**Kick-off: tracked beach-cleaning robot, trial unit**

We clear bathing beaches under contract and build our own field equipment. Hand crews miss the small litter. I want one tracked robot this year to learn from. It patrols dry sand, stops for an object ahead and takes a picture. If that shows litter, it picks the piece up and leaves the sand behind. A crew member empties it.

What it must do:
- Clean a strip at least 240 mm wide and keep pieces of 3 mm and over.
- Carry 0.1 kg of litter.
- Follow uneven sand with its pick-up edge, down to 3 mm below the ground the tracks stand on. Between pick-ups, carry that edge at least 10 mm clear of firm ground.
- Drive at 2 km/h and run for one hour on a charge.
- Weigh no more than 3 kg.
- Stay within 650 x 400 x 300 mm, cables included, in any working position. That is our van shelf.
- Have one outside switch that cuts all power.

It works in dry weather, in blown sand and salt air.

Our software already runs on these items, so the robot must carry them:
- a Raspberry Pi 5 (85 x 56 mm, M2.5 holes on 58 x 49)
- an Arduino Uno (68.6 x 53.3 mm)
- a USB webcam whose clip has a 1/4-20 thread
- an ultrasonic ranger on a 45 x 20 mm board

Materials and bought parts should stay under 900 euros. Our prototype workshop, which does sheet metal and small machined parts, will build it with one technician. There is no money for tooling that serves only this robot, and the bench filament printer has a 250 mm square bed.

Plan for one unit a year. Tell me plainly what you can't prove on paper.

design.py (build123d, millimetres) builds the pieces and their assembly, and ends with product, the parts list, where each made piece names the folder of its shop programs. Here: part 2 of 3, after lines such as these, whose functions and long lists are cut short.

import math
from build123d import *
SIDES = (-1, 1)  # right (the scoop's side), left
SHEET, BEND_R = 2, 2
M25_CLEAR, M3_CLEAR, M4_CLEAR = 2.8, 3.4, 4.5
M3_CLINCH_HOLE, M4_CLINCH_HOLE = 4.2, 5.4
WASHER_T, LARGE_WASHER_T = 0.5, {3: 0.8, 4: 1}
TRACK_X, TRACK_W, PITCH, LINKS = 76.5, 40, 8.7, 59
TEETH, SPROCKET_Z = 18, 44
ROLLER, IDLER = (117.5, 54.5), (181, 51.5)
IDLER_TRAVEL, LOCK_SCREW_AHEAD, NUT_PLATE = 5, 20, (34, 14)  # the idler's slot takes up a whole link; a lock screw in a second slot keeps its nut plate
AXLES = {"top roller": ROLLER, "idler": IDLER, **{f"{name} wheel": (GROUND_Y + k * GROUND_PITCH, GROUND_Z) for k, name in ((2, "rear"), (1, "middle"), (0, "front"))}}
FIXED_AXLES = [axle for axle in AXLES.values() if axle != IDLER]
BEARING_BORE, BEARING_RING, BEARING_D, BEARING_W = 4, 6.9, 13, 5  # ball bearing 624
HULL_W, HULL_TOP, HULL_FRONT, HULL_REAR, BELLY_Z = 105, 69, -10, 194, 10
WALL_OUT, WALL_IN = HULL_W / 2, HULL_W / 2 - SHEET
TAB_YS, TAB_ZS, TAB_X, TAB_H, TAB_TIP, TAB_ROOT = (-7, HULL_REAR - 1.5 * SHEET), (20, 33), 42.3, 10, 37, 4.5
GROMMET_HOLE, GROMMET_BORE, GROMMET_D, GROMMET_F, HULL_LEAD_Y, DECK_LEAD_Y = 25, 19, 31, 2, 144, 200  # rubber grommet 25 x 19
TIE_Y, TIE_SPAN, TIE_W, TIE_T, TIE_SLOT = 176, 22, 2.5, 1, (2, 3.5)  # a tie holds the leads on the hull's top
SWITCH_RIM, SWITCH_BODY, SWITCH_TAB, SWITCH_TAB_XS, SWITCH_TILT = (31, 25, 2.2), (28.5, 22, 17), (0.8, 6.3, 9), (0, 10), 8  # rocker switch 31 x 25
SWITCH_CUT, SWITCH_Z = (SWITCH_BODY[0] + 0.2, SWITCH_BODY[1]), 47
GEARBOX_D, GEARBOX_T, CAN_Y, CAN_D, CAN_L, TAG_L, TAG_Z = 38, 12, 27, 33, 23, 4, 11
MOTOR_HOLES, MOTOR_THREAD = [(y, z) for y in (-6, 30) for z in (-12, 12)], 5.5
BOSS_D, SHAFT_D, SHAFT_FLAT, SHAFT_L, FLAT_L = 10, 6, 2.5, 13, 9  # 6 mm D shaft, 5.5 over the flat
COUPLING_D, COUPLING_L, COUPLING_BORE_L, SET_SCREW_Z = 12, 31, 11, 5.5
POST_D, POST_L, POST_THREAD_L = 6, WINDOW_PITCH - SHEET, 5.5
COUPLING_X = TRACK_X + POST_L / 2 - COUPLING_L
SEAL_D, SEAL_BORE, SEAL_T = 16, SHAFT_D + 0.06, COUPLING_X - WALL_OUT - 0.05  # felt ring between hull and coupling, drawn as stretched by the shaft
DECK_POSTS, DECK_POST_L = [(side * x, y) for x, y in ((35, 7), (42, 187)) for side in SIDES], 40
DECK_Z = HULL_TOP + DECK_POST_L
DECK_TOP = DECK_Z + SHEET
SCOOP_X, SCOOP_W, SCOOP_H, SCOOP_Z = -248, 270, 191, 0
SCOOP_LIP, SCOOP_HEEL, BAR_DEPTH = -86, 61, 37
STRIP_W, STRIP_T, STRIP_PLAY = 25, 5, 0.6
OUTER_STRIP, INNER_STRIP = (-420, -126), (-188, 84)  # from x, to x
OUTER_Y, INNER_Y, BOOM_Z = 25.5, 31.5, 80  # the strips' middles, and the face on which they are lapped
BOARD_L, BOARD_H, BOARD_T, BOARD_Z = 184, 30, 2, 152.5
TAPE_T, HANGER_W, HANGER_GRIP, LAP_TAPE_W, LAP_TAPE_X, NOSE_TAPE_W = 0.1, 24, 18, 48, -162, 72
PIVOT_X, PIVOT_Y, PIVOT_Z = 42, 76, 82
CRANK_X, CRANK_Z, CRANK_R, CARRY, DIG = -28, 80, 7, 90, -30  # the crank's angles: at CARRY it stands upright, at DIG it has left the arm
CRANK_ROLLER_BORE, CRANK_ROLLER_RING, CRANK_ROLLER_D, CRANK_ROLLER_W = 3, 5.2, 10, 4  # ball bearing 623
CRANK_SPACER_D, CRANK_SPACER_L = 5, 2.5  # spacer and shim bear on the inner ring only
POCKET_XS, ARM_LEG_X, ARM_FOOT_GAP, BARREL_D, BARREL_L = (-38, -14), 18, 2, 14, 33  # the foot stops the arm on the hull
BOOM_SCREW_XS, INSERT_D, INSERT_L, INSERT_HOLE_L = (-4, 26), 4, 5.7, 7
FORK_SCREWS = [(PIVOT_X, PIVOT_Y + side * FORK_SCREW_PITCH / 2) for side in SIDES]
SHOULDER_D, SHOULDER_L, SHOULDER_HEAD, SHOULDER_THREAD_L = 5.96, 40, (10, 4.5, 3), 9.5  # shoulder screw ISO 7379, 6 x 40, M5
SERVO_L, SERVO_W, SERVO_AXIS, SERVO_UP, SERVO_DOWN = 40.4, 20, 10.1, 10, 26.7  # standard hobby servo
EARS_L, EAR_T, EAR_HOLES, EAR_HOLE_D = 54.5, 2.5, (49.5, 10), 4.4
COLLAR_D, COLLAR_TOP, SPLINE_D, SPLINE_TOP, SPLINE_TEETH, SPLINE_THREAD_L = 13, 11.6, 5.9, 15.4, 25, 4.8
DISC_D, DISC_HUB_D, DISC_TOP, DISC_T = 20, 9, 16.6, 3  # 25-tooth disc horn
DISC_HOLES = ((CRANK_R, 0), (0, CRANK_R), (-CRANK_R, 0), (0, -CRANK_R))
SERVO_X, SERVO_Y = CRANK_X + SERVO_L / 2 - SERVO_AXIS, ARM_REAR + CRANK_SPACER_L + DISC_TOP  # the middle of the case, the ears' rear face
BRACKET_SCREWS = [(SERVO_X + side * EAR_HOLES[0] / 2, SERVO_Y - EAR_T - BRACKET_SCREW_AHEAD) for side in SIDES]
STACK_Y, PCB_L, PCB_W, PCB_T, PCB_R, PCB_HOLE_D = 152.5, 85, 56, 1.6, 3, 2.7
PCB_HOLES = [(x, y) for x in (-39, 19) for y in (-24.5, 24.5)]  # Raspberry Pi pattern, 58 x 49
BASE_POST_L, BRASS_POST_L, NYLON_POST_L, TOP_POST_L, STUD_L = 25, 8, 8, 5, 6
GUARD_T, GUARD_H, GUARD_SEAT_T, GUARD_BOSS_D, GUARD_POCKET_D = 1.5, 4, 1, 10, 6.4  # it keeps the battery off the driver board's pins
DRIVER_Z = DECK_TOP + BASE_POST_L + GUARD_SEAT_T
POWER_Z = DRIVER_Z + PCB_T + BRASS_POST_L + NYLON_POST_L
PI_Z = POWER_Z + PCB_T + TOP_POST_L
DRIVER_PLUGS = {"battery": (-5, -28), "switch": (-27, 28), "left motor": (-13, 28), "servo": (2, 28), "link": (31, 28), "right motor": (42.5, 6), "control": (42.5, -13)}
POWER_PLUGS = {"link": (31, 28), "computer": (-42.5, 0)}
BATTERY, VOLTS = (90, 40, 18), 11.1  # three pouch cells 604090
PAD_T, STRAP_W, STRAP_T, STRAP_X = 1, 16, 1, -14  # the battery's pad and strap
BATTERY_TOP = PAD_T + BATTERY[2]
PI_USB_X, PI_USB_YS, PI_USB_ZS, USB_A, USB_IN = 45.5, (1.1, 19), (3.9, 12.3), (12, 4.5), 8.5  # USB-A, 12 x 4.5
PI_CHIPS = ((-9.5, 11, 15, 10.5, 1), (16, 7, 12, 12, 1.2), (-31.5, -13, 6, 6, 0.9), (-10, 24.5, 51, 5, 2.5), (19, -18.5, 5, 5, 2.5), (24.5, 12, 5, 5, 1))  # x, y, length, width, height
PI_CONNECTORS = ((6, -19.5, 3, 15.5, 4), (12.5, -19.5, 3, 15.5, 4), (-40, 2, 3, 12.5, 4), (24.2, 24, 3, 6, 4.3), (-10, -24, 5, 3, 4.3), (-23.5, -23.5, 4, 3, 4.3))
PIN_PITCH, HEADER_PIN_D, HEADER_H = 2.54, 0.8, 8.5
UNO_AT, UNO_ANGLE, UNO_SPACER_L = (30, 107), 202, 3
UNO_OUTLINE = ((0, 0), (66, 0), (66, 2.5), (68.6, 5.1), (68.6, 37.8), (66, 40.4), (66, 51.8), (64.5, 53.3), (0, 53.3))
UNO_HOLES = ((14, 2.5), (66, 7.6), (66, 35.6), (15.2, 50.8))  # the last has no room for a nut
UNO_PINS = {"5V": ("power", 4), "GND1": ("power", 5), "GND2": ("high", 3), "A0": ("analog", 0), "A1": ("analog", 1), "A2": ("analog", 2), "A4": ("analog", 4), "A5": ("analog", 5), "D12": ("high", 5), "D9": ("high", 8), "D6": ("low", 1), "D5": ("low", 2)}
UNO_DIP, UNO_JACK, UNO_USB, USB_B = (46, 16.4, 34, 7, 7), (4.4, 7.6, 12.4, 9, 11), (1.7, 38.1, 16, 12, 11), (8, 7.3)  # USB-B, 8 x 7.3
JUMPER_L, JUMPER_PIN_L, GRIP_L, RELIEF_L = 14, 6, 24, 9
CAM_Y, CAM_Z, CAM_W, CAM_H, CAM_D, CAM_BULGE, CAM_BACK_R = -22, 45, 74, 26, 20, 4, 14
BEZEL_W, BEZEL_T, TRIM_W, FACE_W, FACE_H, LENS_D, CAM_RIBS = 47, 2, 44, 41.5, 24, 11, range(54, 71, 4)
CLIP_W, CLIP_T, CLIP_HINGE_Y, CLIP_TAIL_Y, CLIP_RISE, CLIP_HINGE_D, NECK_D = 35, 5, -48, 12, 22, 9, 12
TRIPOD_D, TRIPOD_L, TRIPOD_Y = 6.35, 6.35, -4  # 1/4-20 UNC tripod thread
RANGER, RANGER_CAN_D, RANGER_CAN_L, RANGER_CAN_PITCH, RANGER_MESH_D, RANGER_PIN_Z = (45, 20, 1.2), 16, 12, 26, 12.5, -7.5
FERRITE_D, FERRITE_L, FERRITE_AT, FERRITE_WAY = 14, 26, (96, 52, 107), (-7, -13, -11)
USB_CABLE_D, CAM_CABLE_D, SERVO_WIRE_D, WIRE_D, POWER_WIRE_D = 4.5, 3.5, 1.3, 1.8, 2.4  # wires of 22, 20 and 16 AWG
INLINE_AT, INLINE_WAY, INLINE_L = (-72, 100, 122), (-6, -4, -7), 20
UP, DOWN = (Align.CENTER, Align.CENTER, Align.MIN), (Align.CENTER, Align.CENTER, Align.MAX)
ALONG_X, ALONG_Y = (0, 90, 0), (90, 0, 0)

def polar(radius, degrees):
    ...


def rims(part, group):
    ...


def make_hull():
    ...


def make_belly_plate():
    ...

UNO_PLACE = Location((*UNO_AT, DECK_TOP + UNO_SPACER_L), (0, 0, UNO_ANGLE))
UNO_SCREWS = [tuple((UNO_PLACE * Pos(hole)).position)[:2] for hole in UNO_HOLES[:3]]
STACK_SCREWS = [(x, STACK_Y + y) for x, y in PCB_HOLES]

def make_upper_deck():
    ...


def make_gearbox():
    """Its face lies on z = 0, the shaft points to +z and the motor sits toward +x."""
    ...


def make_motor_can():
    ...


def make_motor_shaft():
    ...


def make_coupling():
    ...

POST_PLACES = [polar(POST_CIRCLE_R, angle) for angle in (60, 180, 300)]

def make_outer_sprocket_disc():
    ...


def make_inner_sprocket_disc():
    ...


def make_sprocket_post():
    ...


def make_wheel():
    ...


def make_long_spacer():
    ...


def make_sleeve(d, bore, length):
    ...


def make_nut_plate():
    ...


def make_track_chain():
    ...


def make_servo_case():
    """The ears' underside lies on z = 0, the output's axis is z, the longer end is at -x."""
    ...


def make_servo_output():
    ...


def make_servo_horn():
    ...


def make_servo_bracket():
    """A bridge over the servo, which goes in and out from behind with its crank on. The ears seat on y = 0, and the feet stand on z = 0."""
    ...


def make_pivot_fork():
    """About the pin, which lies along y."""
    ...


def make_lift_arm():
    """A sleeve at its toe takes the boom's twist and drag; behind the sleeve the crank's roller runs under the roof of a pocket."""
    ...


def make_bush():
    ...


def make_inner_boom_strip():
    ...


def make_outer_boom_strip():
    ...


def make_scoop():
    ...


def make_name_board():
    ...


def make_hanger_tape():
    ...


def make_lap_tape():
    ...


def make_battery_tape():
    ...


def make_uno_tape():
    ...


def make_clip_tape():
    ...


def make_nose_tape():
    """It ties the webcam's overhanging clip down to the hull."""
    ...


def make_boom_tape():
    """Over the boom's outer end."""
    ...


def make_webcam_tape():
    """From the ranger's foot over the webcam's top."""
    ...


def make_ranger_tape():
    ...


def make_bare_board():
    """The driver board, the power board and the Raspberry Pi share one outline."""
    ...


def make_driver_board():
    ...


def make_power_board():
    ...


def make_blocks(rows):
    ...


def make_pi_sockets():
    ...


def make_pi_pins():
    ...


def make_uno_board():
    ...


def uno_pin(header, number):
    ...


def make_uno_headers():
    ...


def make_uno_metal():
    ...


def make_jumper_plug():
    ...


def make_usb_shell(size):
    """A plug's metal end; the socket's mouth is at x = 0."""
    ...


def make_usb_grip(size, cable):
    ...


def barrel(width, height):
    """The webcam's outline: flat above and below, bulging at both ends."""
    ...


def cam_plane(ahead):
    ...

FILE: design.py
def make_webcam_body():
    front = CAM_D + BEZEL_T
    with BuildPart() as body:
        extrude(cam_plane(0) * barrel(CAM_W, CAM_H), CAM_D, dir=(0, -1, 0))
        with BuildSketch() as plan:
            Rectangle(CAM_W + 1, 2 * CAM_D, align=(Align.CENTER, Align.MAX))
            fillet(plan.vertices().group_by(Axis.Y)[-1], CAM_BACK_R)
        extrude(amount=2 * CAM_Z, mode=Mode.INTERSECT)
        for width in CAM_RIBS:
            extrude(cam_plane(CAM_D) * (barrel(width + 1.6, CAM_H + 0.2) - barrel(width, CAM_H + 0.2)), 0.7, dir=(0, 1, 0), mode=Mode.SUBTRACT)
        extrude(cam_plane(CAM_D) * barrel(BEZEL_W, CAM_H), BEZEL_T, dir=(0, -1, 0))
        extrude(cam_plane(front) * barrel(TRIM_W, FACE_H), 1, dir=(0, 1, 0), mode=Mode.SUBTRACT)
    return body.part


def make_webcam_trim():
    with BuildPart() as trim:
        extrude(cam_plane(CAM_D + BEZEL_T) * (barrel(TRIM_W, FACE_H) - barrel(FACE_W, FACE_H)), 1, dir=(0, 1, 0))
        with Locations((0, -CAM_D - BEZEL_T + 0.5, CAM_Z)):
            Cylinder(LENS_D / 2, 1, rotation=ALONG_Y)
            Cylinder(LENS_D / 2 - 0.6, 1, rotation=ALONG_Y, mode=Mode.SUBTRACT)
    return trim.part


def make_webcam_face():
    with BuildPart() as face:
        extrude(cam_plane(CAM_D + BEZEL_T) * barrel(FACE_W, FACE_H), 1, dir=(0, 1, 0))
        with Locations((0, -CAM_D - BEZEL_T + 0.5, CAM_Z)):
            Cylinder(LENS_D / 2, 1, rotation=ALONG_Y, mode=Mode.SUBTRACT)
            with Locations((15, 0, -1)):
                Cylinder(0.7, 1, rotation=ALONG_Y, mode=Mode.SUBTRACT)  # microphone
    return face.part


def make_webcam_lens():
    with BuildPart() as lens:
        with Locations((0, -CAM_D - BEZEL_T + 1, CAM_Z)):
            Cylinder(LENS_D / 2 - 0.6, 0.4, rotation=ALONG_Y, align=UP)
            Cone(2.6, 1.6, 1, rotation=ALONG_Y, align=UP)
    return lens.part


def make_webcam_clip():
    hinge = CLIP_HINGE_D / 2
    with BuildPart() as clip:
        with BuildSketch(Plane.YZ):
            Polygon((CLIP_HINGE_Y, 0), (CLIP_TAIL_Y, 0), (CLIP_TAIL_Y, CLIP_T), (CLIP_HINGE_Y, CLIP_T), align=None)  # foot
            Polygon((CLIP_HINGE_Y, hinge - 1), (-CAM_D, CLIP_RISE - CLIP_T), (CLIP_TAIL_Y - 4, CLIP_RISE - CLIP_T), (CLIP_TAIL_Y - 4, CLIP_T), (CLIP_TAIL_Y, CLIP_T),
                    (CLIP_TAIL_Y, CLIP_RISE), (-CAM_D - 1, CLIP_RISE), (CLIP_HINGE_Y + 1, CLIP_HINGE_D + 1), align=None)  # folded leaf
        extrude(amount=CLIP_W / 2, both=True)
        with Locations((0, CLIP_HINGE_Y - 1, hinge)):
            for x, length in ((0, 13), (-10.5, 7), (10.5, 7)):
                with Locations((x, 0, 0)):
                    Cylinder(hinge, length, rotation=ALONG_X)
        with Locations((0, -CAM_D / 2, CLIP_RISE)):
            Cylinder(NECK_D / 2, CAM_Z - CAM_H / 2 - CLIP_RISE, align=UP)
        with Locations((0, TRIPOD_Y, 0)):
            Cylinder(TRIPOD_D / 2, CLIP_T, align=UP, mode=Mode.SUBTRACT)
    return clip.part


def make_ranger_board():
    """Its back lies on z = 0 and the transducers face +z."""
    with BuildPart() as board:
        Box(*RANGER, align=UP)
        with GridLocations(RANGER[0] - 4, RANGER[1] - 3.5, 2, 2):
            Hole(0.9)
        with Locations((0, 4, 0)):
            with GridLocations(14, 0, 3, 1):
                Box(9, 4, 1.5, align=DOWN)  # chips
    return board.part


def make_ranger_cans():
    with BuildPart() as cans:
        with Locations((0, 0, RANGER[2])):
            with GridLocations(RANGER_CAN_PITCH, 0, 2, 1):
                Cylinder(RANGER_CAN_D / 2, RANGER_CAN_L, align=UP)
        fillet(rims(cans, -1), 0.6)
        with Locations((0, 0, RANGER[2] + RANGER_CAN_L)):
            with GridLocations(RANGER_CAN_PITCH, 0, 2, 1):
                Hole(RANGER_MESH_D / 2, 1.5)
        with BuildSketch(Plane.XY.offset(RANGER[2])):
            with Locations((0, 7.3)):
                SlotOverall(10, 4)  # crystal
        extrude(amount=3.5)
        with Locations((0, RANGER_PIN_Z, 0)):
            with GridLocations(PIN_PITCH, 0, 4, 1):
                Cylinder(HEADER_PIN_D / 2, JUMPER_PIN_L, align=DOWN)
                with Locations((0, 0, RANGER[2])):
                    Cone(0.9, 0.4, 2, align=UP)  # solder
    return cans.part


def make_ranger_mesh():
    with BuildPart() as mesh:
        with Locations((0, 0, RANGER[2] + RANGER_CAN_L - 1.5)):
            with GridLocations(RANGER_CAN_PITCH, 0, 2, 1):
                Cylinder(RANGER_MESH_D / 2, 0.8, align=UP)
    return mesh.part


def make_ranger_plug():
    with BuildPart() as plug:
        Box(4 * PIN_PITCH, 2.5, JUMPER_L, align=DOWN)
        with GridLocations(PIN_PITCH, 0, 4, 1):
            Hole(HEADER_PIN_D / 2, JUMPER_PIN_L + 1)
    return plug.part


def make_battery():
    with BuildPart() as battery:
        Box(*BATTERY, align=UP)
        fillet(battery.edges().filter_by(Axis.X), 2)
    return battery.part


def make_battery_pad():
    with BuildPart() as pad:
        Box(*BATTERY[:2], PAD_T, align=UP)
    return pad.part


def make_battery_guard():
    """An insulating tray; its bosses sit on the standoffs, under the driver board."""
    with BuildPart() as guard:
        with BuildSketch():
            RectangleRounded(PCB_L, PCB_W, PCB_R)
        extrude(amount=GUARD_H)
        offset(amount=-GUARD_T, openings=guard.faces().sort_by(Axis.Z)[-1])
        with Locations(*PCB_HOLES):
            Cylinder(GUARD_BOSS_D / 2, GUARD_H, align=UP)
            Cylinder(GUARD_POCKET_D / 2, GUARD_H - GUARD_SEAT_T, align=UP, mode=Mode.SUBTRACT)
            Hole(M25_CLEAR / 2)
    return guard.part


def make_battery_strap():
    with BuildPart() as strap:
        with BuildSketch(Plane.YZ) as loop:
            with Locations((0, (BATTERY_TOP - SHEET) / 2)):
                Rectangle(BATTERY[1] + 2 * STRAP_T, BATTERY_TOP + SHEET + 2 * STRAP_T)
                Rectangle(BATTERY[1], BATTERY_TOP + SHEET, mode=Mode.SUBTRACT)
            fillet(loop.vertices().group_by(Axis.Y)[-1], 2 + STRAP_T)
            fillet(loop.vertices().filter_by(lambda v: abs(v.Y - BATTERY_TOP) < 1e-6), 2)
        extrude(amount=STRAP_W / 2, both=True)
    return strap.part


def make_main_switch():
    """A rocker switch that snaps into its panel; the rim's underside lies on z = 0."""
    length, width, depth = SWITCH_BODY
    with BuildPart() as switch:
        Box(*SWITCH_RIM, align=UP)
        fillet(switch.edges().filter_by(Axis.Z), 1)
        chamfer(switch.faces().sort_by(Axis.Z)[-1].edges(), 0.5)
        Box(length - 0.3, width - 0.3, depth, align=DOWN)
        with BuildSketch(Plane.XZ):  # snap wedges
            Polygon((length / 2 - 0.2, -0.8), (length / 2 + 0.55, -3.4), (length / 2 - 0.2, -0.65 * depth), align=None)
            mirror(about=Plane.YZ)
        extrude(amount=0.22 * width, both=True)
        with Locations((0, 0, -5.6)):
            Box(length - 2.3, width - 1.7, depth, align=UP, mode=Mode.SUBTRACT)  # the rocker's well
        with Locations((0, 0, SWITCH_RIM[2] / 2)):
            Cylinder(0.65, width - 0.8, rotation=ALONG_Y, mode=Mode.SUBTRACT)
        with Locations(*[(x, 0, -depth) for x in SWITCH_TAB_XS]):
            Box(*SWITCH_TAB, align=DOWN)
            with Locations((0, 0, -0.6 * SWITCH_TAB[2])):
                Cylinder(0.9, 2, rotation=ALONG_X, mode=Mode.SUBTRACT)
    return switch.part


def make_switch_rocker():
    """Switched off."""
    radius, dip = SWITCH_BODY[0] / 2 - 1.3, SWITCH_RIM[2] / 2 + 0.3
    end = dip + radius * math.tan(math.radians(SWITCH_TILT))
    with BuildPart() as level:
        with BuildSketch(Plane.XZ):
            Circle(radius)
            Polygon((0, dip), (radius, end), (radius, -2), (-radius, -2), (-radius, end), align=None, mode=Mode.INTERSECT)
        extrude(amount=SWITCH_BODY[1] / 2 - 1, both=True)
        Cylinder(0.6, SWITCH_BODY[1] - 0.9, rotation=ALONG_Y)  # pivots
    with BuildPart() as rocker:
        with Locations(Location((0, 0, SWITCH_RIM[2] / 2), (0, -SWITCH_TILT, 0))):
            add(level.part)
    return rocker.part


def make_grommet():
    """The panel's top lies on z = 0."""
    with BuildPart() as grommet:
        with Locations((0, 0, GROMMET_F / 2), (0, 0, -SHEET - GROMMET_F / 2)):
            Cylinder(GROMMET_D / 2, GROMMET_F)
        fillet(grommet.edges().filter_by(GeomType.CIRCLE), 0.4 * GROMMET_F)
        Cylinder(GROMMET_HOLE / 2, SHEET, align=DOWN)
        Hole(GROMMET_BORE / 2)
        fillet([rims(grommet, end)[0] for end in (0, -1)], 0.2 * GROMMET_F)
    return grommet.part


def make_cable_tie():
    """Round a row of leads and the sheet under them, whose top lies on z = 0."""
    with BuildPart() as tie:
        with Locations((0, 0, (POWER_WIRE_D - SHEET) / 2)):
            Box(TIE_SPAN + 2 * TIE_T, TIE_W, POWER_WIRE_D + SHEET + 2 * TIE_T)
            Box(TIE_SPAN, TIE_W, POWER_WIRE_D + SHEET, mode=Mode.SUBTRACT)
        with Locations((TIE_SPAN / 2 + 2, 0, 0)):
            Box(4, 4.5, 4, align=UP)  # head
    return tie.part


def make_ferrite():
    with BuildPart() as ferrite:
        Cylinder(FERRITE_D / 2, FERRITE_L)
        fillet(ferrite.edges().filter_by(GeomType.CIRCLE), 2)
        with Locations(*[(0, 0, 3 * k) for k in range(-2, 3)]):
            Torus(FERRITE_D / 2, 0.6, mode=Mode.SUBTRACT)
        Hole(CAM_CABLE_D / 2)
    return ferrite.part


def make_inline_connector():
    with BuildPart() as connector:
        Box(6, 4.5, INLINE_L)
        with Locations((0, 0, INLINE_L / 4)):
            Box(7.5, 6, INLINE_L / 2)
    return connector.part


# ---- Standard parts

PAN_HEADS = {2.5: (5, 2.1), 3: (5.6, 2.4), TRIPOD_D: (12, 2)}
BUTTON_HEADS = {3: (5.7, 1.65, 2), 4: (7.6, 2.2, 2.5)}  # across, high, key
NUTS = {2.5: (5, 2), 3: (5.5, 2.4), 5: (8, 4.7)}
CAP_HEAD = (7, 4, 3)  # M4: across, high, key
CLINCH_NUTS = {3: (6.3, 1.5, M3_CLINCH_HOLE), 4: (7.9, 2, M4_CLINCH_HOLE)}  # across, high, shank


def make_pan_screw(d, length):
    across, high = PAN_HEADS[d]
    with BuildPart() as screw:
        Cylinder(across / 2, high, align=UP)
        fillet(rims(screw, -1), 0.55 * high)
        Cylinder(d / 2, length, align=DOWN)
        chamfer(rims(screw, 0), 0.12 * d)
        with Locations((0, 0, high)):
            for turn in (0, 90):
                Box(0.5 * across, 0.13 * across, 0.6 * high, rotation=(0, 0, turn), align=DOWN, mode=Mode.SUBTRACT)
    return screw.part


def make_button_screw(d, length):
    """ISO 7380."""
    across, high, key = BUTTON_HEADS[d]
    with BuildPart() as screw:
        with BuildSketch(Plane.XZ):
            with BuildLine():
                Polyline((0.39 * d, high), (0, high), (0, -length), (0.39 * d, -length), (d / 2, 0.12 * d - length), (d / 2, 0), (across / 2, 0), (across / 2, 0.15 * high))
                RadiusArc((across / 2, 0.15 * high), (0.39 * d, high), -0.6 * across)
            make_face()
        revolve(axis=Axis.Z)
        with BuildSketch(Plane.XY.offset(high)):
            RegularPolygon(key / 2, 6, major_radius=False)
        extrude(amount=-0.64 * high, mode=Mode.SUBTRACT)
    return screw.part


def make_cap_screw(d, length, head=CAP_HEAD):
    """ISO 4762."""
    across, high, key = head
    with BuildPart() as screw:
        Cylinder(across / 2, high, align=UP)
        chamfer(rims(screw, -1), 0.1 * high)
        Cylinder(d / 2, length, align=DOWN)
        chamfer(rims(screw, 0), 0.12 * d)
        with BuildSketch(Plane.XY.offset(high)):
            RegularPolygon(key / 2, 6, major_radius=False)
        extrude(amount=-0.55 * high, mode=Mode.SUBTRACT)
    return screw.part


def make_shoulder_screw():
    with BuildPart() as screw:
        add(make_cap_screw(5, SHOULDER_L + SHOULDER_THREAD_L, SHOULDER_HEAD))
        Cylinder(SHOULDER_D / 2, SHOULDER_L, align=DOWN)
    return screw.part


def make_set_screw():
    """ISO 4026, M3 x 4."""
    with BuildPart() as screw:
        Cylinder(1.5, 4, align=DOWN)
        chamfer(rims(screw, 0), 0.35)
        with BuildSketch():
            RegularPolygon(0.75, 6, major_radius=False)
        extrude(amount=-1.5, mode=Mode.SUBTRACT)
    return screw.part


def make_nut(d, collar=0):
    flats, high = NUTS[d]
    with BuildPart() as nut:
        with BuildSketch():
            RegularPolygon(flats / 2, 6, major_radius=False)
        extrude(amount=high)
        if collar:
            with Locations((0, 0, high)):
                Cone(flats / 2 - 0.2, flats / 2 - 0.7, collar, align=UP)
        Cylinder(d / 2, high + collar, align=UP, mode=Mode.SUBTRACT)
    return nut.part


def make_clinch_nut(d):
    across, high, shank = CLINCH_NUTS[d]
    with BuildPart() as nut:
        Cylinder(across / 2, high, align=UP)
        Cylinder(shank / 2, 0.9, align=DOWN)
        Hole(d / 2)
    return nut.part


def make_insert():
    with BuildPart() as insert:
        Cylinder(INSERT_D / 2, INSERT_L, align=DOWN)
        Hole(1.5)
    return insert.part


def standoff_depth(length, stud):
    return min(length - 1.5, 8) if stud else 8


def make_standoff(d, length, stud=0):
    flats, depth = NUTS[d][0], standoff_depth(length, stud)
    with BuildPart() as standoff:
        Cylinder(0.59 * flats, length, align=UP)
        chamfer(standoff.edges().filter_by(GeomType.CIRCLE), 0.08 * flats)
        with BuildSketch():
            RegularPolygon(flats / 2, 6, major_radius=False, rotation=30)
        extrude(amount=length, mode=Mode.INTERSECT)
        with Locations((0, 0, length)):
            Cylinder(d / 2, depth, align=DOWN, mode=Mode.SUBTRACT)
        if stud:
            Cylinder(d / 2, stud, align=DOWN)
        else:
            Cylinder(d / 2, depth, align=UP, mode=Mode.SUBTRACT)
    return standoff.part


def outward(side, x, y, z):
    """A place on one side of the robot, with its z pointing away from the middle and its x to the rear."""
    return Location(Plane((side * x, y, z), x_dir=(0, 1, 0), z_dir=(side, 0, 0)))


def facing(at, way):
    return Location(Plane(at, z_dir=way))


FLIP = Rot(180, 0, 0)
MOTOR_PLACES = [outward(side, WALL_IN, 0, SPROCKET_Z) for side in SIDES]
COUPLING_PLACES = [outward(side, COUPLING_X, 0, SPROCKET_Z) for side in SIDES]
SPROCKET_PLACES = [outward(side, TRACK_X, 0, SPROCKET_Z) for side in SIDES]
AXLE_AT = [(side, y, z) for side in SIDES for y, z in AXLES.values()]
NUT_PLATE_PLACES = [outward(side, WALL_IN, IDLER[0] - LOCK_SCREW_AHEAD / 2, IDLER[1]) * FLIP for side in SIDES]
LOCK_PLACES = [outward(side, WALL_OUT, IDLER[0] - LOCK_SCREW_AHEAD, IDLER[1]) for side in SIDES]
SERVO_PLACE = Location(Plane((CRANK_X, SERVO_Y, CRANK_Z), x_dir=(-1, 0, 0), z_dir=(0, -1, 0)))
CRANK_PIN_PLACE = SERVO_PLACE * Pos(-CRANK_R, 0, DISC_TOP + CRANK_SPACER_L)
EAR_PLACES = [SERVO_PLACE * Pos(SERVO_AXIS - SERVO_L / 2 + a * EAR_HOLES[0] / 2, b * EAR_HOLES[1] / 2) * FLIP for a in SIDES for b in SIDES]
PIN_PLACE = facing((PIVOT_X, PIVOT_Y + SHOULDER_L / 2, PIVOT_Z), (0, 1, 0))
TAB_PLACES = [facing((side * TAB_X, y, z), (0, way, 0)) for y, z, way in zip(TAB_YS, TAB_ZS, SIDES) for side in SIDES]
PI_PLACE = Pos(0, STACK_Y, PI_Z)
SWITCH_PLACE = Location(Plane((0, HULL_REAR, SWITCH_Z), x_dir=(1, 0, 0), z_dir=(0, 1, 0)))
CAM_PLACE = Pos(0, CAM_Y, DECK_TOP)
RANGER_PLACE = CAM_PLACE * Pos(0, 0, CAM_Z + CAM_H / 2 + RANGER[1] / 2) * Rot(90, 0, 0)
USB_PLACES = [PI_PLACE * Pos(PI_USB_X, PI_USB_YS[0], PCB_T + z) for z in PI_USB_ZS]
USB_B_PLACE = UNO_PLACE * Pos(UNO_USB[0] - UNO_USB[2] / 2, UNO_USB[1], PCB_T + UNO_USB[4] / 2) * Rot(0, 0, 180)
JUMPER_PLACES = {name: UNO_PLACE * Pos(uno_pin(*pin)) for name, pin in UNO_PINS.items()}


# ---- Words of the product's description


def names(piece, *numbers):
    return [f"{piece}-{k}" for k in numbers]


def span(piece, count, first=1):
    return names(piece, *range(first, first + count))


def put(copies, way, travel):
    return {"put": copies, "from": list(way), "travel": travel}


def thread(d, start, end, male=False):
    return {"male": male, "d": d, "pitch": {2.5: 0.45, 3: 0.5, 5: 0.8, TRIPOD_D: 1.27}[d], "from": list(start), "to": list(end)}


def made(folder, material, finish, **more):
    return {"folder": folder, "material": material, "finish": finish, **more}


def bought(name, material, finish, grams, **more):
    return {"bought": name, "material": material, "finish": finish, "grams": grams, **more}


def standoff(d, length, stud, material, finish, grams):
    depth = standoff_depth(length, stud)
    foot = thread(d, (0, 0, -0.675), (0, 0, -stud), male=True) if stud else thread(d, (0, 0, 0), (0, 0, depth))
    name = f"male-female hexagon standoff M{d} x {length} + {stud}" if stud else f"hexagon standoff M{d} x {length}, female-female"
    return bought(f"{name}, {NUTS[d][0]} across flats, {material}", material, finish, grams, threads=[foot, thread(d, (0, 0, length), (0, 0, length - depth))])


def tape(width):
    return bought(f"clear polyester adhesive tape, {width} mm", "PET", "clear", 0.2, flexible=True)


def cable(d, colour, *points):
    points = [Vector(p) for p in points]
    ways = [(b - p).normalized() + (p - a).normalized() for a, p, b in zip(points, points[1:], points[2:])]
    ways = [points[1] - points[0], *ways, points[-1] - points[-2]]
    return {"d": d, "finish": f"{colour} plastic", "through": [["frame", list(p), list(way.normalized())] for p, way in zip(points, ways)]}


def run_out(place, start, end):
    """Two points on a lead as it leaves a plug."""
    return [(place * Pos(p)).position for p in (start, end)]


def from_jumper(pin):
    return run_out(JUMPER_PLACES[pin], (0, 0, JUMPER_L), (0, 0, JUMPER_L + 3))


def from_usb(place):
    end = 3.5 + GRIP_L + RELIEF_L
    return run_out(place, (end, 0, 0), (end + 5, 0, 0))


def from_ranger(number):
    x = (number - 1.5) * PIN_PITCH
    return run_out(RANGER_PLACE, (x, RANGER_PIN_Z, -JUMPER_L), (x, RANGER_PIN_Z, -JUMPER_L - 4))


def from_board(at, z, aside):
    """A wire of the plug at a board's edge."""
    out = Vector(math.copysign(1, at[0]), 0, 0) if abs(at[0]) == PCB_L / 2 else Vector(0, math.copysign(1, at[1]), 0)
    mouth = Vector(at[0], STACK_Y + at[1], z) + Vector(abs(out.Y), abs(out.X), 0) * aside
    return [mouth - out * 7, mouth + out * 5]


def from_driver(plug, aside=0):
    return from_board(DRIVER_PLUGS[plug], DRIVER_Z + PCB_T + 3, aside)


def from_power(plug, aside=0):
    return from_board(POWER_PLUGS[plug], POWER_Z - 3, aside)


def into_control(number):
    return from_driver("control", (number - 3.5) * 2.5)[::-1]


def through_deck(x):
    return [(x, DECK_LEAD_Y - 1, DECK_TOP + 14), (x, DECK_LEAD_Y, DECK_Z - 4)]


def under_tie(x):
    low = HULL_TOP + POWER_WIRE_D / 2
    return [(x, TIE_Y + 18, low + 8), (x, TIE_Y + 8, low + 1), (x, TIE_Y + 2, low), (x, TIE_Y - 2, low), (x, TIE_Y - 8, low + 1)]


def into_hull(x):
    """Under the tie, then down through the hull's grommet."""
    return [*under_tie(x), (x, HULL_LEAD_Y + 12, HULL_TOP + 6), (x, HULL_LEAD_Y + 1, HULL_TOP + 2), (x, HULL_LEAD_Y, HULL_TOP - 8)]


def to_switch(side, x):
    """In a loop, which lets the belly plate come off with the switch wired."""
    end = HULL_REAR - SWITCH_BODY[2] - SWITCH_TAB[2]
    return [(side * 14, 128, 48), (side * 22, 104, 42), (side * 24, 98, 26), (side * 22, 120, 20), (x + side * 6, end - 24, SWITCH_Z - 10), (x, end - 10, SWITCH_Z), (x, end, SWITCH_Z)]


def to_servo(aside):
    """A core of the flat lead: through the deck, under the tie, past the hull's grommet and behind the servo, to the end of its case."""
    x, y = CRANK_X - SERVO_AXIS, SERVO_Y + SERVO_DOWN - 4
    rest = [(19, 156, 75), (19, 126, 75), (-10, 114, 76), (x - 6, y + 12, CRANK_Z), (x - 5, y + 1, CRANK_Z), (x, y, CRANK_Z)]
    return [*[Vector(p) + Vector(0, aside, 0) for p in through_deck(7.4)], *under_tie(8.8 + aside), *[Vector(p) + Vector(0, 0, aside) for p in rest]]


def to_motor(side, x, pole):
    """Along the belly to one of a motor's terminals."""
    tag = Vector(side * (WALL_IN - GEARBOX_T - CAN_L - TAG_L), CAN_Y, SPROCKET_Z + pole * TAG_Z)
    return [(x, 125, 32), (x, 100, 24), (x, 55, 24), (side * (5 - pole), CAN_Y + 10, tag.Z - 5), tag - Vector(side * 4, -1, 0), tag]


def along(at, way, length):
    return [Vector(at) + Vector(way).normalized() * k * length / 2 for k in SIDES]


def through_ferrite():
    (before, after), (start, end) = (along(FERRITE_AT, FERRITE_WAY, length) for length in (FERRITE_L + 2 * CAM_CABLE_D, FERRITE_L))
    return [before, start, end, after]


if __name__ == "__main__":
    m3x6, m25x4, m25x6, m25x10 = (make_pan_screw(*size) for size in ((3, 6), (2.5, 4), (2.5, 6), (2.5, 10)))
    key_m3x5, key_m3x8, key_m3x10, m4x8 = (make_button_screw(*size) for size in ((3, 5), (3, 8), (3, 10), (4, 8)))
    m4x35, m25_nut, grommet = make_cap_screw(4, 35), make_nut(2.5), make_grommet()
    clinch_nut, axle_nut, insert, set_screw, bush = make_clinch_nut(3), make_clinch_nut(4), make_insert(), make_set_screw(), make_bush()
    washer, boom_washer, large_washer = make_sleeve(7, 3.2, WASHER_T), make_sleeve(9, 3.2, LARGE_WASHER_T[3]), make_sleeve(12, 4.3, LARGE_WASHER_T[4])
    inner_ring, outer_ring = make_sleeve(BEARING_RING, BEARING_BORE, BEARING_W), make_sleeve(BEARING_D, BEARING_RING + 0.1, BEARING_W)
    gearbox, can, shaft, coupling, post = make_gearbox(), make_motor_can(), make_motor_shaft(), make_coupling(), make_sprocket_post()
    outer_disc, inner_disc, wheel, long_spacer = make_outer_sprocket_disc(), make_inner_sprocket_disc(), make_wheel(), make_long_spacer()
    chain, nut_plate, uno_spacer = make_track_chain(), make_nut_plate(), make_sleeve(5, 2.7, UNO_SPACER_L)
    shaft_seal = make_sleeve(SEAL_D, SEAL_BORE, SEAL_T)
    deck_post, base_post = make_standoff(3, DECK_POST_L), make_standoff(2.5, BASE_POST_L)
    brass_post, nylon_post, top_post = (make_standoff(2.5, length, STUD_L) for length in (BRASS_POST_L, NYLON_POST_L, TOP_POST_L))
    jumper, battery_tape, ranger_tape = make_jumper_plug(), make_battery_tape(), make_ranger_tape()

    assembly = Compound(children=[
        Pos() * make_hull(),  # Hull-1
        Pos() * make_belly_plate(),  # Belly plate-1
        *[place * Pos(0, 0, -SHEET / 2) * FLIP * clinch_nut for place in TAB_PLACES],  # Clinch nut
        *[place * Pos(0, 0, 1.5 * SHEET) * m3x6 for place in TAB_PLACES],  # Belly screw, thread lock
        SWITCH_PLACE * make_main_switch(),  # Main switch-1
        SWITCH_PLACE * make_switch_rocker(),  # Switch rocker-1
        Pos(0, HULL_LEAD_Y, HULL_TOP) * grommet,  # Grommet-1
        Pos(0, DECK_LEAD_Y, DECK_TOP) * grommet,  # Grommet-2
        Pos(0, TIE_Y, HULL_TOP) * make_cable_tie(),  # Cable tie-1
        *[place * gearbox for place in MOTOR_PLACES],  # Gearbox
        *[place * can for place in MOTOR_PLACES],  # Motor can
        *[place * shaft for place in MOTOR_PLACES],  # Motor shaft
        *[place * Pos(0, 0, SHEET) * shaft_seal for place in MOTOR_PLACES],  # Shaft seal
        *[place * Pos(x, y, SHEET) * m3x6 for place in MOTOR_PLACES for x, y in MOTOR_HOLES],  # Motor screw, thread lock
        *[place * coupling for place in COUPLING_PLACES],  # Coupling
        *[place * Pos(SHAFT_FLAT + 4, 0, SET_SCREW_Z) * Rot(ALONG_X) * set_screw for place in COUPLING_PLACES],  # Set screw, thread lock
        *[place * Pos(0, 0, POST_L / 2) * outer_disc for place in SPROCKET_PLACES],  # Outer sprocket disc
        *[place * Pos(0, 0, -POST_L / 2 - SHEET) * inner_disc for place in SPROCKET_PLACES],  # Inner sprocket disc
        *[place * Pos(x, y, -POST_L / 2) * post for place in SPROCKET_PLACES for x, y in POST_PLACES],  # Sprocket post
        *[place * Pos(x, y) * turn * Pos(0, 0, POST_L / 2 + SHEET) * m3x6 for place in SPROCKET_PLACES for turn in (Rot(), FLIP) for x, y in POST_PLACES],  # Sprocket screw, thread lock
        *[place * Pos(0, 0, POST_L / 2 + SHEET) * large_washer for place in SPROCKET_PLACES],  # Hub washer
        *[place * Pos(0, 0, POST_L / 2 + SHEET + LARGE_WASHER_T[4]) * m4x8 for place in SPROCKET_PLACES],  # Hub screw, thread lock
        *[outward(side, TRACK_X, y, z) * wheel for side, y, z in AXLE_AT],  # Wheel
        *[outward(side, TRACK_X - BEARING_W / 2, y, z) * inner_ring for side, y, z in AXLE_AT],  # Bearing inner ring
        *[outward(side, TRACK_X - BEARING_W / 2, y, z) * outer_ring for side, y, z in AXLE_AT],  # Bearing outer ring
        *[outward(side, WALL_OUT, y, z) * long_spacer for side, y, z in AXLE_AT],  # Long spacer
        *[outward(side, TRACK_X + BEARING_W / 2, y, z) * m4x35 for side, y, z in AXLE_AT],  # Axle bolt, thread lock
        *[outward(side, WALL_IN, y, z) * FLIP * axle_nut for side in SIDES for y, z in FIXED_AXLES],  # Axle clinch nut
        *[place * nut_plate for place in NUT_PLATE_PLACES],  # Nut plate
        *[place * Pos(end * LOCK_SCREW_AHEAD / 2, 0, SHEET) * axle_nut for place in NUT_PLATE_PLACES for end in SIDES],  # Axle clinch nut
        *[place * large_washer for place in LOCK_PLACES],  # Lock screw washer
        *[place * Pos(0, 0, LARGE_WASHER_T[4]) * m4x8 for place in LOCK_PLACES],  # Idler lock screw, thread lock
        *[Pos(side * TRACK_X, 0, 0) * chain for side in SIDES],  # Track chain

        Pos(SERVO_X, SERVO_Y - EAR_T, HULL_TOP) * make_servo_bracket(),  # Servo bracket-1
        *[place * Pos(0, 0, -EAR_T) * insert for place in EAR_PLACES],  # Threaded insert
        *[Pos(x, y, HULL_TOP) * FLIP * insert for x, y in BRACKET_SCREWS],  # Threaded insert
        *[Pos(x, y, HULL_TOP - SHEET) * FLIP * m3x6 for x, y in BRACKET_SCREWS + FORK_SCREWS],  # Bracket screw, thread lock
        SERVO_PLACE * make_servo_case(),  # Servo case-1
        SERVO_PLACE * make_servo_output(),  # Servo output-1
        SERVO_PLACE * make_servo_horn(),  # Servo horn-1
        SERVO_PLACE * Pos(0, 0, DISC_TOP) * key_m3x5,  # Spline screw, thread lock-1
        *[place * washer for place in EAR_PLACES],  # Servo washer
        *[place * Pos(0, 0, WASHER_T) * key_m3x8 for place in EAR_PLACES],  # Servo screw, thread lock
        CRANK_PIN_PLACE * FLIP * make_sleeve(CRANK_SPACER_D, 3.2, CRANK_SPACER_L),  # Crank spacer-1
        CRANK_PIN_PLACE * make_sleeve(CRANK_ROLLER_RING, CRANK_ROLLER_BORE, CRANK_ROLLER_W),  # Roller inner ring-1
        CRANK_PIN_PLACE * make_sleeve(CRANK_ROLLER_D, CRANK_ROLLER_RING + 0.1, CRANK_ROLLER_W),  # Roller outer ring-1
        CRANK_PIN_PLACE * Pos(0, 0, CRANK_ROLLER_W) * make_sleeve(CRANK_SPACER_D, 3.2, WASHER_T),  # Crank shim-1
        CRANK_PIN_PLACE * Pos(0, 0, CRANK_ROLLER_W + WASHER_T) * key_m3x10,  # Crank screw, thread lock-1
        Pos(PIVOT_X, PIVOT_Y, PIVOT_Z) * make_pivot_fork(),  # Pivot fork-1
        *[Pos(x, y, HULL_TOP + SHEET) * clinch_nut for x, y in FORK_SCREWS],  # Clinch nut
        Pos() * make_lift_arm(),  # Lift arm-1
        *[facing((PIVOT_X, PIVOT_Y + end * BARREL_L / 2, PIVOT_Z), (0, end, 0)) * bush for end in SIDES],  # Pivot bush
        PIN_PLACE * make_shoulder_screw(),  # Pivot screw-1
        PIN_PLACE * Pos(0, 0, -SHOULDER_L) * FLIP * make_sleeve(10, 5.3, 1),  # Pivot washer-1
        PIN_PLACE * Pos(0, 0, -SHOULDER_L - 1) * FLIP * make_nut(5, collar=1.5),  # Pivot lock nut-1
        *[Pos(x, INNER_Y, BOOM_Z) * insert for x in BOOM_SCREW_XS],  # Threaded insert
        Pos(0, INNER_Y, BOOM_Z + STRIP_T / 2) * make_inner_boom_strip(),  # Inner boom strip-1
        Pos(0, OUTER_Y, BOOM_Z - STRIP_T / 2) * make_outer_boom_strip(),  # Outer boom strip-1
        *[Pos(x, INNER_Y, BOOM_Z + STRIP_T) * boom_washer for x in BOOM_SCREW_XS],  # Boom washer
        *[Pos(x, INNER_Y, BOOM_Z + STRIP_T + LARGE_WASHER_T[3]) * key_m3x10 for x in BOOM_SCREW_XS],  # Boom screw, thread lock
        Pos(LAP_TAPE_X, 0, BOOM_Z) * make_lap_tape(),  # Lap tape-1
        Pos(OUTER_STRIP[0], OUTER_Y, BOOM_Z) * make_boom_tape(),  # Boom tape-1
        Pos(SCOOP_X, 0, 0) * make_scoop(),  # Scoop-1
        Pos(SCOOP_X, SCOOP_HEEL - BOARD_T / 2, BOARD_Z) * make_name_board(),  # Name board-1
        Pos(SCOOP_X, SCOOP_HEEL, SCOOP_Z + SCOOP_H) * Rot(0, 0, 90) * make_hanger_tape(),  # Hanger tape-1
        *[Pos(x, y, HULL_TOP) * deck_post for x, y in DECK_POSTS],  # Deck post
        *[Pos(x, y, HULL_TOP - SHEET) * FLIP * m3x6 for x, y in DECK_POSTS],  # Deck screw, thread lock
        *[Pos(x, y, DECK_TOP) * m3x6 for x, y in DECK_POSTS],  # Deck screw, thread lock
        Pos(0, 0, DECK_Z) * make_upper_deck(),  # Upper deck-1
        Pos(0, STACK_Y, DECK_TOP) * make_battery_pad(),  # Battery pad-1
        Pos(0, STACK_Y, DECK_TOP + PAD_T) * make_battery(),  # Battery-1
        Pos(STRAP_X, STACK_Y, DECK_TOP) * make_battery_strap(),  # Battery strap-1
        *[Pos(side * BATTERY[0] / 2, STACK_Y, DECK_TOP) * Rot(0, 0, 90 - side * 90) * battery_tape for side in SIDES],  # Deck tape
        *[Pos(x, y, DECK_TOP) * base_post for x, y in STACK_SCREWS],  # Base standoff
        *[Pos(x, y, DECK_Z) * FLIP * m25x6 for x, y in STACK_SCREWS],  # Stack screw, thread lock
        Pos(0, STACK_Y, DRIVER_Z - GUARD_H) * make_battery_guard(),  # Battery guard-1
        Pos(0, STACK_Y, DRIVER_Z) * make_driver_board(),  # Driver board-1
        *[Pos(x, y, DRIVER_Z + PCB_T) * brass_post for x, y in STACK_SCREWS],  # Brass standoff
        *[Pos(x, y, POWER_Z - NYLON_POST_L) * nylon_post for x, y in STACK_SCREWS],  # Nylon standoff
        Pos(0, STACK_Y, POWER_Z) * make_power_board(),  # Power board-1
        *[Pos(x, y, POWER_Z + PCB_T) * top_post for x, y in STACK_SCREWS],  # Top standoff
        PI_PLACE * make_bare_board(),  # Computer board-1
        PI_PLACE * make_blocks(PI_CHIPS),  # Computer chips-1
        PI_PLACE * make_blocks(PI_CONNECTORS),  # Computer connectors-1
        PI_PLACE * make_pi_sockets(),  # Computer sockets-1
        PI_PLACE * make_pi_pins(),  # Computer pins-1
        *[Pos(x, y, PI_Z + PCB_T) * m25x4 for x, y in STACK_SCREWS],  # Computer screw, thread lock
        *[Pos(x, y, DECK_TOP) * uno_spacer for x, y in UNO_SCREWS],  # Uno spacer
        *[Pos(x, y, DECK_Z) * FLIP * m25x10 for x, y in UNO_SCREWS],  # Uno screw
        *[UNO_PLACE * Pos(x, y, PCB_T) * Rot(0, 0, 30) * m25_nut for x, y in UNO_HOLES[:3]],  # Uno nut, thread lock
        UNO_PLACE * make_uno_board(),  # Uno board-1
        UNO_PLACE * make_uno_headers(),  # Uno headers-1
        UNO_PLACE * make_uno_metal(),  # Uno socket-1
        UNO_PLACE * Pos(UNO_OUTLINE[3][0], 21.5, -UNO_SPACER_L) * make_uno_tape(),  # Uno tape-1
        *[place * jumper for place in JUMPER_PLACES.values()],  # Jumper plug
        CAM_PLACE * make_webcam_clip(),  # Webcam clip-1
        CAM_PLACE * make_webcam_body(),  # Webcam body-1
        CAM_PLACE * make_webcam_trim(),  # Webcam trim-1
        CAM_PLACE * make_webcam_face(),  # Webcam face-1
        CAM_PLACE * make_webcam_lens(),  # Webcam lens-1
        CAM_PLACE * Pos(0, TRIPOD_Y, -SHEET) * FLIP * make_pan_screw(TRIPOD_D, TRIPOD_L),  # Tripod screw-1
        CAM_PLACE * Pos(0, -2, 0) * make_clip_tape(),  # Clip tape-1
        Pos() * make_nose_tape(),  # Nose tape-1
        RANGER_PLACE * make_ranger_board(),  # Ranger board-1
        RANGER_PLACE * make_ranger_cans(),  # Ranger cans-1
        RANGER_PLACE * make_ranger_mesh(),  # Ranger mesh-1
        RANGER_PLACE * Pos(0, RANGER_PIN_Z) * make_ranger_plug(),  # Ranger plug-1
        *[CAM_PLACE * Pos(side * RANGER_CAN_PITCH / 2, 0, CAM_Z + CAM_H / 2) * Rot(0, 0, 90) * ranger_tape for side in SIDES],  # Ranger tape
        CAM_PLACE * Pos(0, 0, CAM_Z + CAM_H / 2) * Rot(0, 0, -90) * make_webcam_tape(),  # Webcam tape-1
        USB_PLACES[0] * make_usb_shell(USB_A),  # Black USB shell-1
        USB_PLACES[0] * make_usb_grip(USB_A, CAM_CABLE_D),  # Black USB plug-1
        USB_PLACES[1] * make_usb_shell(USB_A),  # Blue USB shell-1
        USB_PLACES[1] * make_usb_grip(USB_A, USB_CABLE_D),  # Blue USB plug-1
        USB_B_PLACE * make_usb_shell(USB_B),  # USB-B shell-1
        USB_B_PLACE * make_usb_grip(USB_B, USB_CABLE_D),  # USB-B plug-1
        facing(FERRITE_AT, FERRITE_WAY) * make_ferrite(),  # Ferrite sleeve-1
        facing(INLINE_AT, INLINE_WAY) * make_inline_connector(),  # Inline connector-1
    ])

    ALUMINIUM, BLACK, PALE_WOOD = "aluminium 5052-H32", "#24272c anodised", "#ebe6d4 spruce"
    GEARMOTOR = "gear motor with flat 38 mm spur gearbox 34:1, 12 V, 200 rpm, 0.49 N m rated, 1.18 N m stall, suppressed"
    TRACK = f"tank track chain, {TRACK_W} mm wide, {PITCH} mm pitch, {LINKS} nylon links on steel pins"
    SERVO, SWITCH = "hobby servo standard 60 g, digital, ball bearings, sealed to IP66, 180 deg, 2 N m", "rectangular rocker switch 31 x 25, cut-out 28.5 x 22, 1-pole, 16 A"
    PI, UNO, WEBCAM, SONAR = "Raspberry Pi 5 computer, 5 V 6 W", "Arduino Uno R3 controller, 5 V", "USB webcam 1080p with clip, 5 V 1 W", "ultrasonic sensor HC-SR04, 5 V"
    TRACKS = ("right", "left")
    WHEELS = [f"{track} {axle}" for track in TRACKS for axle in AXLES]
    RIGHT, LEFT, ABOVE, BELOW, FRONT, REAR = (-1, 0, 0), (1, 0, 0), (0, 0, 1), (0, 0, -1), (0, -1, 0), (0, 1, 0)
    USB_B_WAY = (*polar(1, UNO_ANGLE - 180), 0)

    def sprocket_steps(k, out):
        back = (-out[0], 0, 0)
        return [{"group": f"sprocket {k}", "steps": [
            {"put": names("Outer sprocket disc", k)}, put(span("Sprocket post", 3, 3 * k - 2), back, 20), put(span("Sprocket screw, thread lock", 3, 6 * k - 5), out, 10),
            put(names("Inner sprocket disc", k), back, 10), put(span("Sprocket screw, thread lock", 3, 6 * k - 2), back, 10), put(names("Coupling", k), back, 35),
            put(names("Hub washer", k), out, 5), put(names("Hub screw, thread lock", k), out, 12)]},
            put([f"@sprocket {k}"], out, 15), put(names("Set screw, thread lock", k), REAR, 6)]

    def wheel_steps(k, out):
        """The front wheel comes from below with its spacer, since it stands between the sprocket's discs."""
        name, back = WHEELS[k - 1], (-out[0], 0, 0)
        return [{"group": name, "steps": [{"put": names("Wheel", k)}, put([f"Bearing inner ring-{k}", f"Bearing outer ring-{k}"], out, 10), put(names("Long spacer", k), back, 5)]},
                put([f"@{name}"], BELOW if "front" in name else out, 25), put(names("Axle bolt, thread lock", k), out, 40)]

    def nut_steps(k, out):
        back = (-out[0], 0, 0)
        return [put(span("Axle clinch nut", 4, 4 * k - 3), back, 4),
                {"group": f"nut plate {k}", "steps": [{"put": names("Nut plate", k)}, put(span("Axle clinch nut", 2, 2 * k + 7), back, 4)]},
                put([f"@nut plate {k}"], back, 10), put(names("Lock screw washer", k), out, 5), put(names("Idler lock screw, thread lock", k), out, 12)]

    product = {
        "name": "DuneBroom tracked beach-cleaning robot",
        "yearly": 1,
        "pieces": {
            "Hull": made("hull", ALUMINIUM, BLACK),
            "Belly plate": made("belly_plate", ALUMINIUM, BLACK),
            "Upper deck": made("upper_deck", ALUMINIUM, BLACK),
            "Pivot fork": made("pivot_fork", ALUMINIUM, BLACK),
            "Nut plate": made("nut_plate", ALUMINIUM, BLACK),
            "Outer sprocket disc": made("outer_sprocket_disc", ALUMINIUM, BLACK),
            "Inner sprocket disc": made("inner_sprocket_disc", ALUMINIUM, BLACK),
            "Sprocket post": made("sprocket_post", "brass C360", "brass", threads=[thread(3, (0, 0, 0), (0, 0, POST_THREAD_L)), thread(3, (0, 0, POST_L), (0, 0, POST_L - POST_THREAD_L))]),
            "Coupling": made("coupling", "aluminium 6061-T6", "aluminium"),
            "Wheel": made("wheel", "acetal (POM)", "black plastic", set=True),
            "Long spacer": made("long_spacer", "aluminium 6061-T6", "aluminium"),
            "Servo bracket": made("servo_bracket", "PA12", "black plastic"),
            "Battery guard": made("battery_guard", "PA12", "black plastic"),
            "Lift arm": made("lift_arm", "PA12", "black plastic"),
            "Inner boom strip": made("inner_boom_strip", "spruce", PALE_WOOD),
            "Outer boom strip": made("outer_boom_strip", "spruce", PALE_WOOD),
            "Name board": made("name_board", "spruce", PALE_WOOD),
            "Scoop": made("scoop", "PA12", "#222830 plastic"),  # too wide for the filament printer's bed, so printed in powder
            "Driver board": made("driver_board", "FR4", "black plastic"),
            "Power board": made("power_board", "FR4", "black plastic"),
            "Gearbox": bought(GEARMOTOR, "steel", "zinc steel", 85, threads=[thread(3, (x, y, 0), (x, y, -MOTOR_THREAD)) for x, y in MOTOR_HOLES]),
            "Motor can": bought(GEARMOTOR, "steel", "blackened steel", 75),
            "Motor shaft": bought(GEARMOTOR, "steel", "steel", 5),
            "Shaft seal": bought("self-adhesive felt ring 16 x 1.2, bored 5.5 to grip a 6 mm shaft", "fabric", "black fabric", 0.1, flexible=True),
            "Track chain": bought(TRACK, "PA6", "black plastic", 110),
            "Bearing inner ring": {"bought": "BEARING 624"},
            "Bearing outer ring": {"bought": "BEARING 624"},
            "Servo case": bought(SERVO, "PA6-GF30", "black plastic", 58.8),
            "Servo output": bought(SERVO, "brass", "brass", 1.2, threads=[thread(3, (0, 0, SPLINE_TOP), (0, 0, SPLINE_TOP - SPLINE_THREAD_L))]),
            "Servo horn": bought("aluminium disc horn for a 25-tooth spline, four M3 holes on a 14 mm circle", "aluminium", "aluminium", 2.5,
                                 threads=[thread(3, (*hole, DISC_TOP), (*hole, DISC_TOP - DISC_T)) for hole in DISC_HOLES]),
            "Crank spacer": bought("aluminium round spacer M3 x 2.5, plain, outside 5", "aluminium", "aluminium", 0.08),
            "Crank shim": bought("shim ring 3.2 x 5 x 0.5, stainless", "stainless steel 304", "stainless steel", 0.05),
            "Roller inner ring": {"bought": "BEARING 623"},  # the 2RS kind
            "Roller outer ring": {"bought": "BEARING 623"},
            "Pivot bush": bought("flanged plain bush 6 x 8 x 6, flange 12, plastic", "filled pa6 with solid lubricant", "dark grey plastic", 0.28),
            "Pivot screw": bought("shoulder screw 6 x 40, M5, ISO 7379, stainless A2", "stainless steel 304", "stainless steel", 12.5,
                                  threads=[thread(5, (0, 0, -SHOULDER_L), (0, 0, -SHOULDER_L - SHOULDER_THREAD_L), male=True)]),
            "Battery": bought("lithium polymer battery pack 3S, 11.1 V, 2.8 Ah, 5C cells, with 15 A protection board and thermistor", "lithium polymer", "#184c86 plastic", 170),
            "Battery pad": bought("self-adhesive foam pad 90 x 40 x 1", "foam", "black foam", 0.5),
            "Battery strap": bought("hook-and-loop strap 16 x 200", "fabric", "black fabric", 2, flexible=True),
            "Main switch": bought(SWITCH, "PA6", "black plastic", 9.4),
            "Switch rocker": bought(SWITCH, "PA6", "black plastic", 3.1),
            "Grommet": bought("rubber grommet for a 25 mm hole, 25 x 19, 2 mm panel", "rubber", "black rubber", 2.99, flexible=True),
            "Cable tie": bought("nylon cable tie 2.5 wide, cut short", "PA6", "black plastic", 0.2, flexible=True),
            "Computer board": bought(PI, "FR4", "#1f9a68 plastic", 18),
            "Computer chips": bought(PI, "epoxy", "black plastic", 3),
            "Computer connectors": bought(PI, "PA6", "#e6dfcc plastic", 1),
            "Computer sockets": bought(PI, "steel", "nickel", 22),
            "Computer pins": bought(PI, "brass", "nickel", 0.9),
            "Uno board": bought(UNO, "FR4", "#14181f plastic", 11),
            "Uno headers": bought(UNO, "PBT", "black plastic", 8),
            "Uno socket": bought(UNO, "steel", "nickel", 6),
            "Webcam clip": bought(WEBCAM, "ABS", "black plastic", 28, threads=[thread(TRIPOD_D, (0, TRIPOD_Y, 0), (0, TRIPOD_Y, CLIP_T))]),
            "Webcam body": bought(WEBCAM, "ABS", "black plastic", 36),
            "Webcam trim": bought(WEBCAM, "ABS", "grey plastic", 0.2),
            "Webcam face": bought(WEBCAM, "acrylic", "#0c0c10 plastic", 1),
            "Webcam lens": bought(WEBCAM, "glass", "#20242c plastic", 0.2),
            "Ranger board": bought(SONAR, "FR4", "#1b4480 plastic", 3.5),
            "Ranger cans": bought(SONAR, "aluminium", "aluminium", 5),
            "Ranger mesh": bought(SONAR, "steel", "dark grey paint", 0.2),
            "Ranger plug": bought("jumper socket housing, 4 ways, 2.54 mm", "PA6", "black plastic", 0.6),
            "Jumper plug": bought("jumper wire plug, 1 pin, 2.54 mm", "PA6", "black plastic", 0.2),
            "Black USB shell": bought("USB-A plug of the webcam's cable", "steel", "nickel", 1.3),
            "Black USB plug": bought("USB-A plug of the webcam's cable", "PVC", "black plastic", 4),
            "Blue USB shell": bought("USB-A plug of the A-to-B cable", "steel", "nickel", 1.3),
            "Blue USB plug": bought("USB-A plug of the A-to-B cable", "PVC", "#2f7fe0 plastic", 4),
            "USB-B shell": bought("USB-B plug of the A-to-B cable", "steel", "nickel", 1.6),
            "USB-B plug": bought("USB-B plug of the A-to-B cable", "PVC", "#2f7fe0 plastic", 4),
            "Ferrite sleeve": bought("ferrite sleeve moulded on the webcam's cable", "ferrite", "black plastic", 12),
            "Inline connector": bought("inline connector pair, 2 poles, 3 mm pitch, 8.5 A", "PA6", "black plastic", 1),
            "Hanger tape": tape(HANGER_W), "Lap tape": tape(LAP_TAPE_W), "Deck tape": tape(40), "Uno tape": tape(18), "Clip tape": tape(18), "Nose tape": tape(NOSE_TAPE_W), "Ranger tape": tape(12),
            "Boom tape": tape(STRIP_W), "Webcam tape": tape(RANGER[0]),
            "Deck post": standoff(3, DECK_POST_L, 0, "brass", "brass", 8.16),
            "Base standoff": standoff(2.5, BASE_POST_L, 0, "brass", "brass", 3.9),
            "Brass standoff": standoff(2.5, BRASS_POST_L, STUD_L, "brass", "brass", 1.4),
            "Nylon standoff": standoff(2.5, NYLON_POST_L, STUD_L, "nylon", "black plastic", 0.25),
            "Top standoff": standoff(2.5, TOP_POST_L, STUD_L, "brass", "brass", 1),
            "Uno spacer": bought("round spacer M2.5 x 3, bore 2.7, outside 5, nylon", "PA6", "white plastic", 0.05),
            **{name: bought("large or penny washer ISO7093 M4, 12 x 1, zinc steel", "steel", "zinc steel", 0.8) for name in ("Hub washer", "Lock screw washer")},
            "Boom washer": bought("large or penny washer ISO7093 M3, 9 x 0.8, zinc steel", "steel", "zinc steel", 0.35),
            "Tripod screw": bought("tripod screw 1/4-20 UNC x 1/4", "stainless steel 304", "stainless steel", 3, threads=[thread(TRIPOD_D, (0, 0, 0), (0, 0, -TRIPOD_L), male=True)]),
            **{name: {"bought": "ISO7045 M3x6"} for name in ("Belly screw, thread lock", "Motor screw, thread lock", "Sprocket screw, thread lock", "Deck screw, thread lock", "Bracket screw, thread lock")},
            **{name: {"bought": f"ISO7380 M3x{length}"} for name, length in (  # an L-key reaches these under the deck
                ("Spline screw, thread lock", 5), ("Servo screw, thread lock", 8), ("Boom screw, thread lock", 10), ("Crank screw, thread lock", 10))},
            **{name: {"bought": "ISO7380 M4x8"} for name in ("Hub screw, thread lock", "Idler lock screw, thread lock")},
            "Axle bolt, thread lock": {"bought": "ISO4762 M4x35"}, "Set screw, thread lock": {"bought": "ISO4026 M3x4"},
            "Stack screw, thread lock": {"bought": "ISO7045 M2.5x6"}, "Computer screw, thread lock": {"bought": "ISO7045 M2.5x4", "finish": "blackened steel"}, "Uno screw": {"bought": "ISO7045 M2.5x10"},
            "Pivot lock nut": {"bought": "ISO7040 M5"}, "Uno nut, thread lock": {"bought": "ISO4032 M2.5"},
            "Clinch nut": {"bought": "CLINCH M3"}, "Axle clinch nut": {"bought": "CLINCH M4"}, "Threaded insert": {"bought": "INSERT M3x5.7"},
            "Servo washer": {"bought": "ISO7089 M3"}, "Pivot washer": {"bought": "ISO7089 M5"},
        },
        "bodies": {
            "frame": ["Hull-1"],
            **{f"{track} sprocket": [*(f"{piece}-{k}" for piece in ("Motor shaft", "Coupling", "Set screw, thread lock", "Outer sprocket disc", "Inner sprocket disc", "Hub washer", "Hub screw, thread lock")),
                                     *span("Sprocket post", 3, 3 * k - 2), *span("Sprocket screw, thread lock", 6, 6 * k - 5)] for k, track in enumerate(TRACKS, 1)},
            **{name: [f"Wheel-{k}", f"Bearing outer ring-{k}"] for k, name in enumerate(WHEELS, 1)},
            "crank": ["Servo output-1", "Servo horn-1", "Spline screw, thread lock-1", "Crank spacer-1", "Roller inner ring-1", "Crank shim-1", "Crank screw, thread lock-1"],
            "crank roller": ["Roller outer ring-1"],
            "scoop": ["Scoop-1", "Inner boom strip-1", "Outer boom strip-1", "Name board-1", "Hanger tape-1", "Lap tape-1", "Boom tape-1", "Lift arm-1",
                      *span("Pivot bush", 2), *span("Threaded insert", 2, 7), *span("Boom washer", 2), *span("Boom screw, thread lock", 2)],
            "rocker": ["Switch rocker-1"],
        },
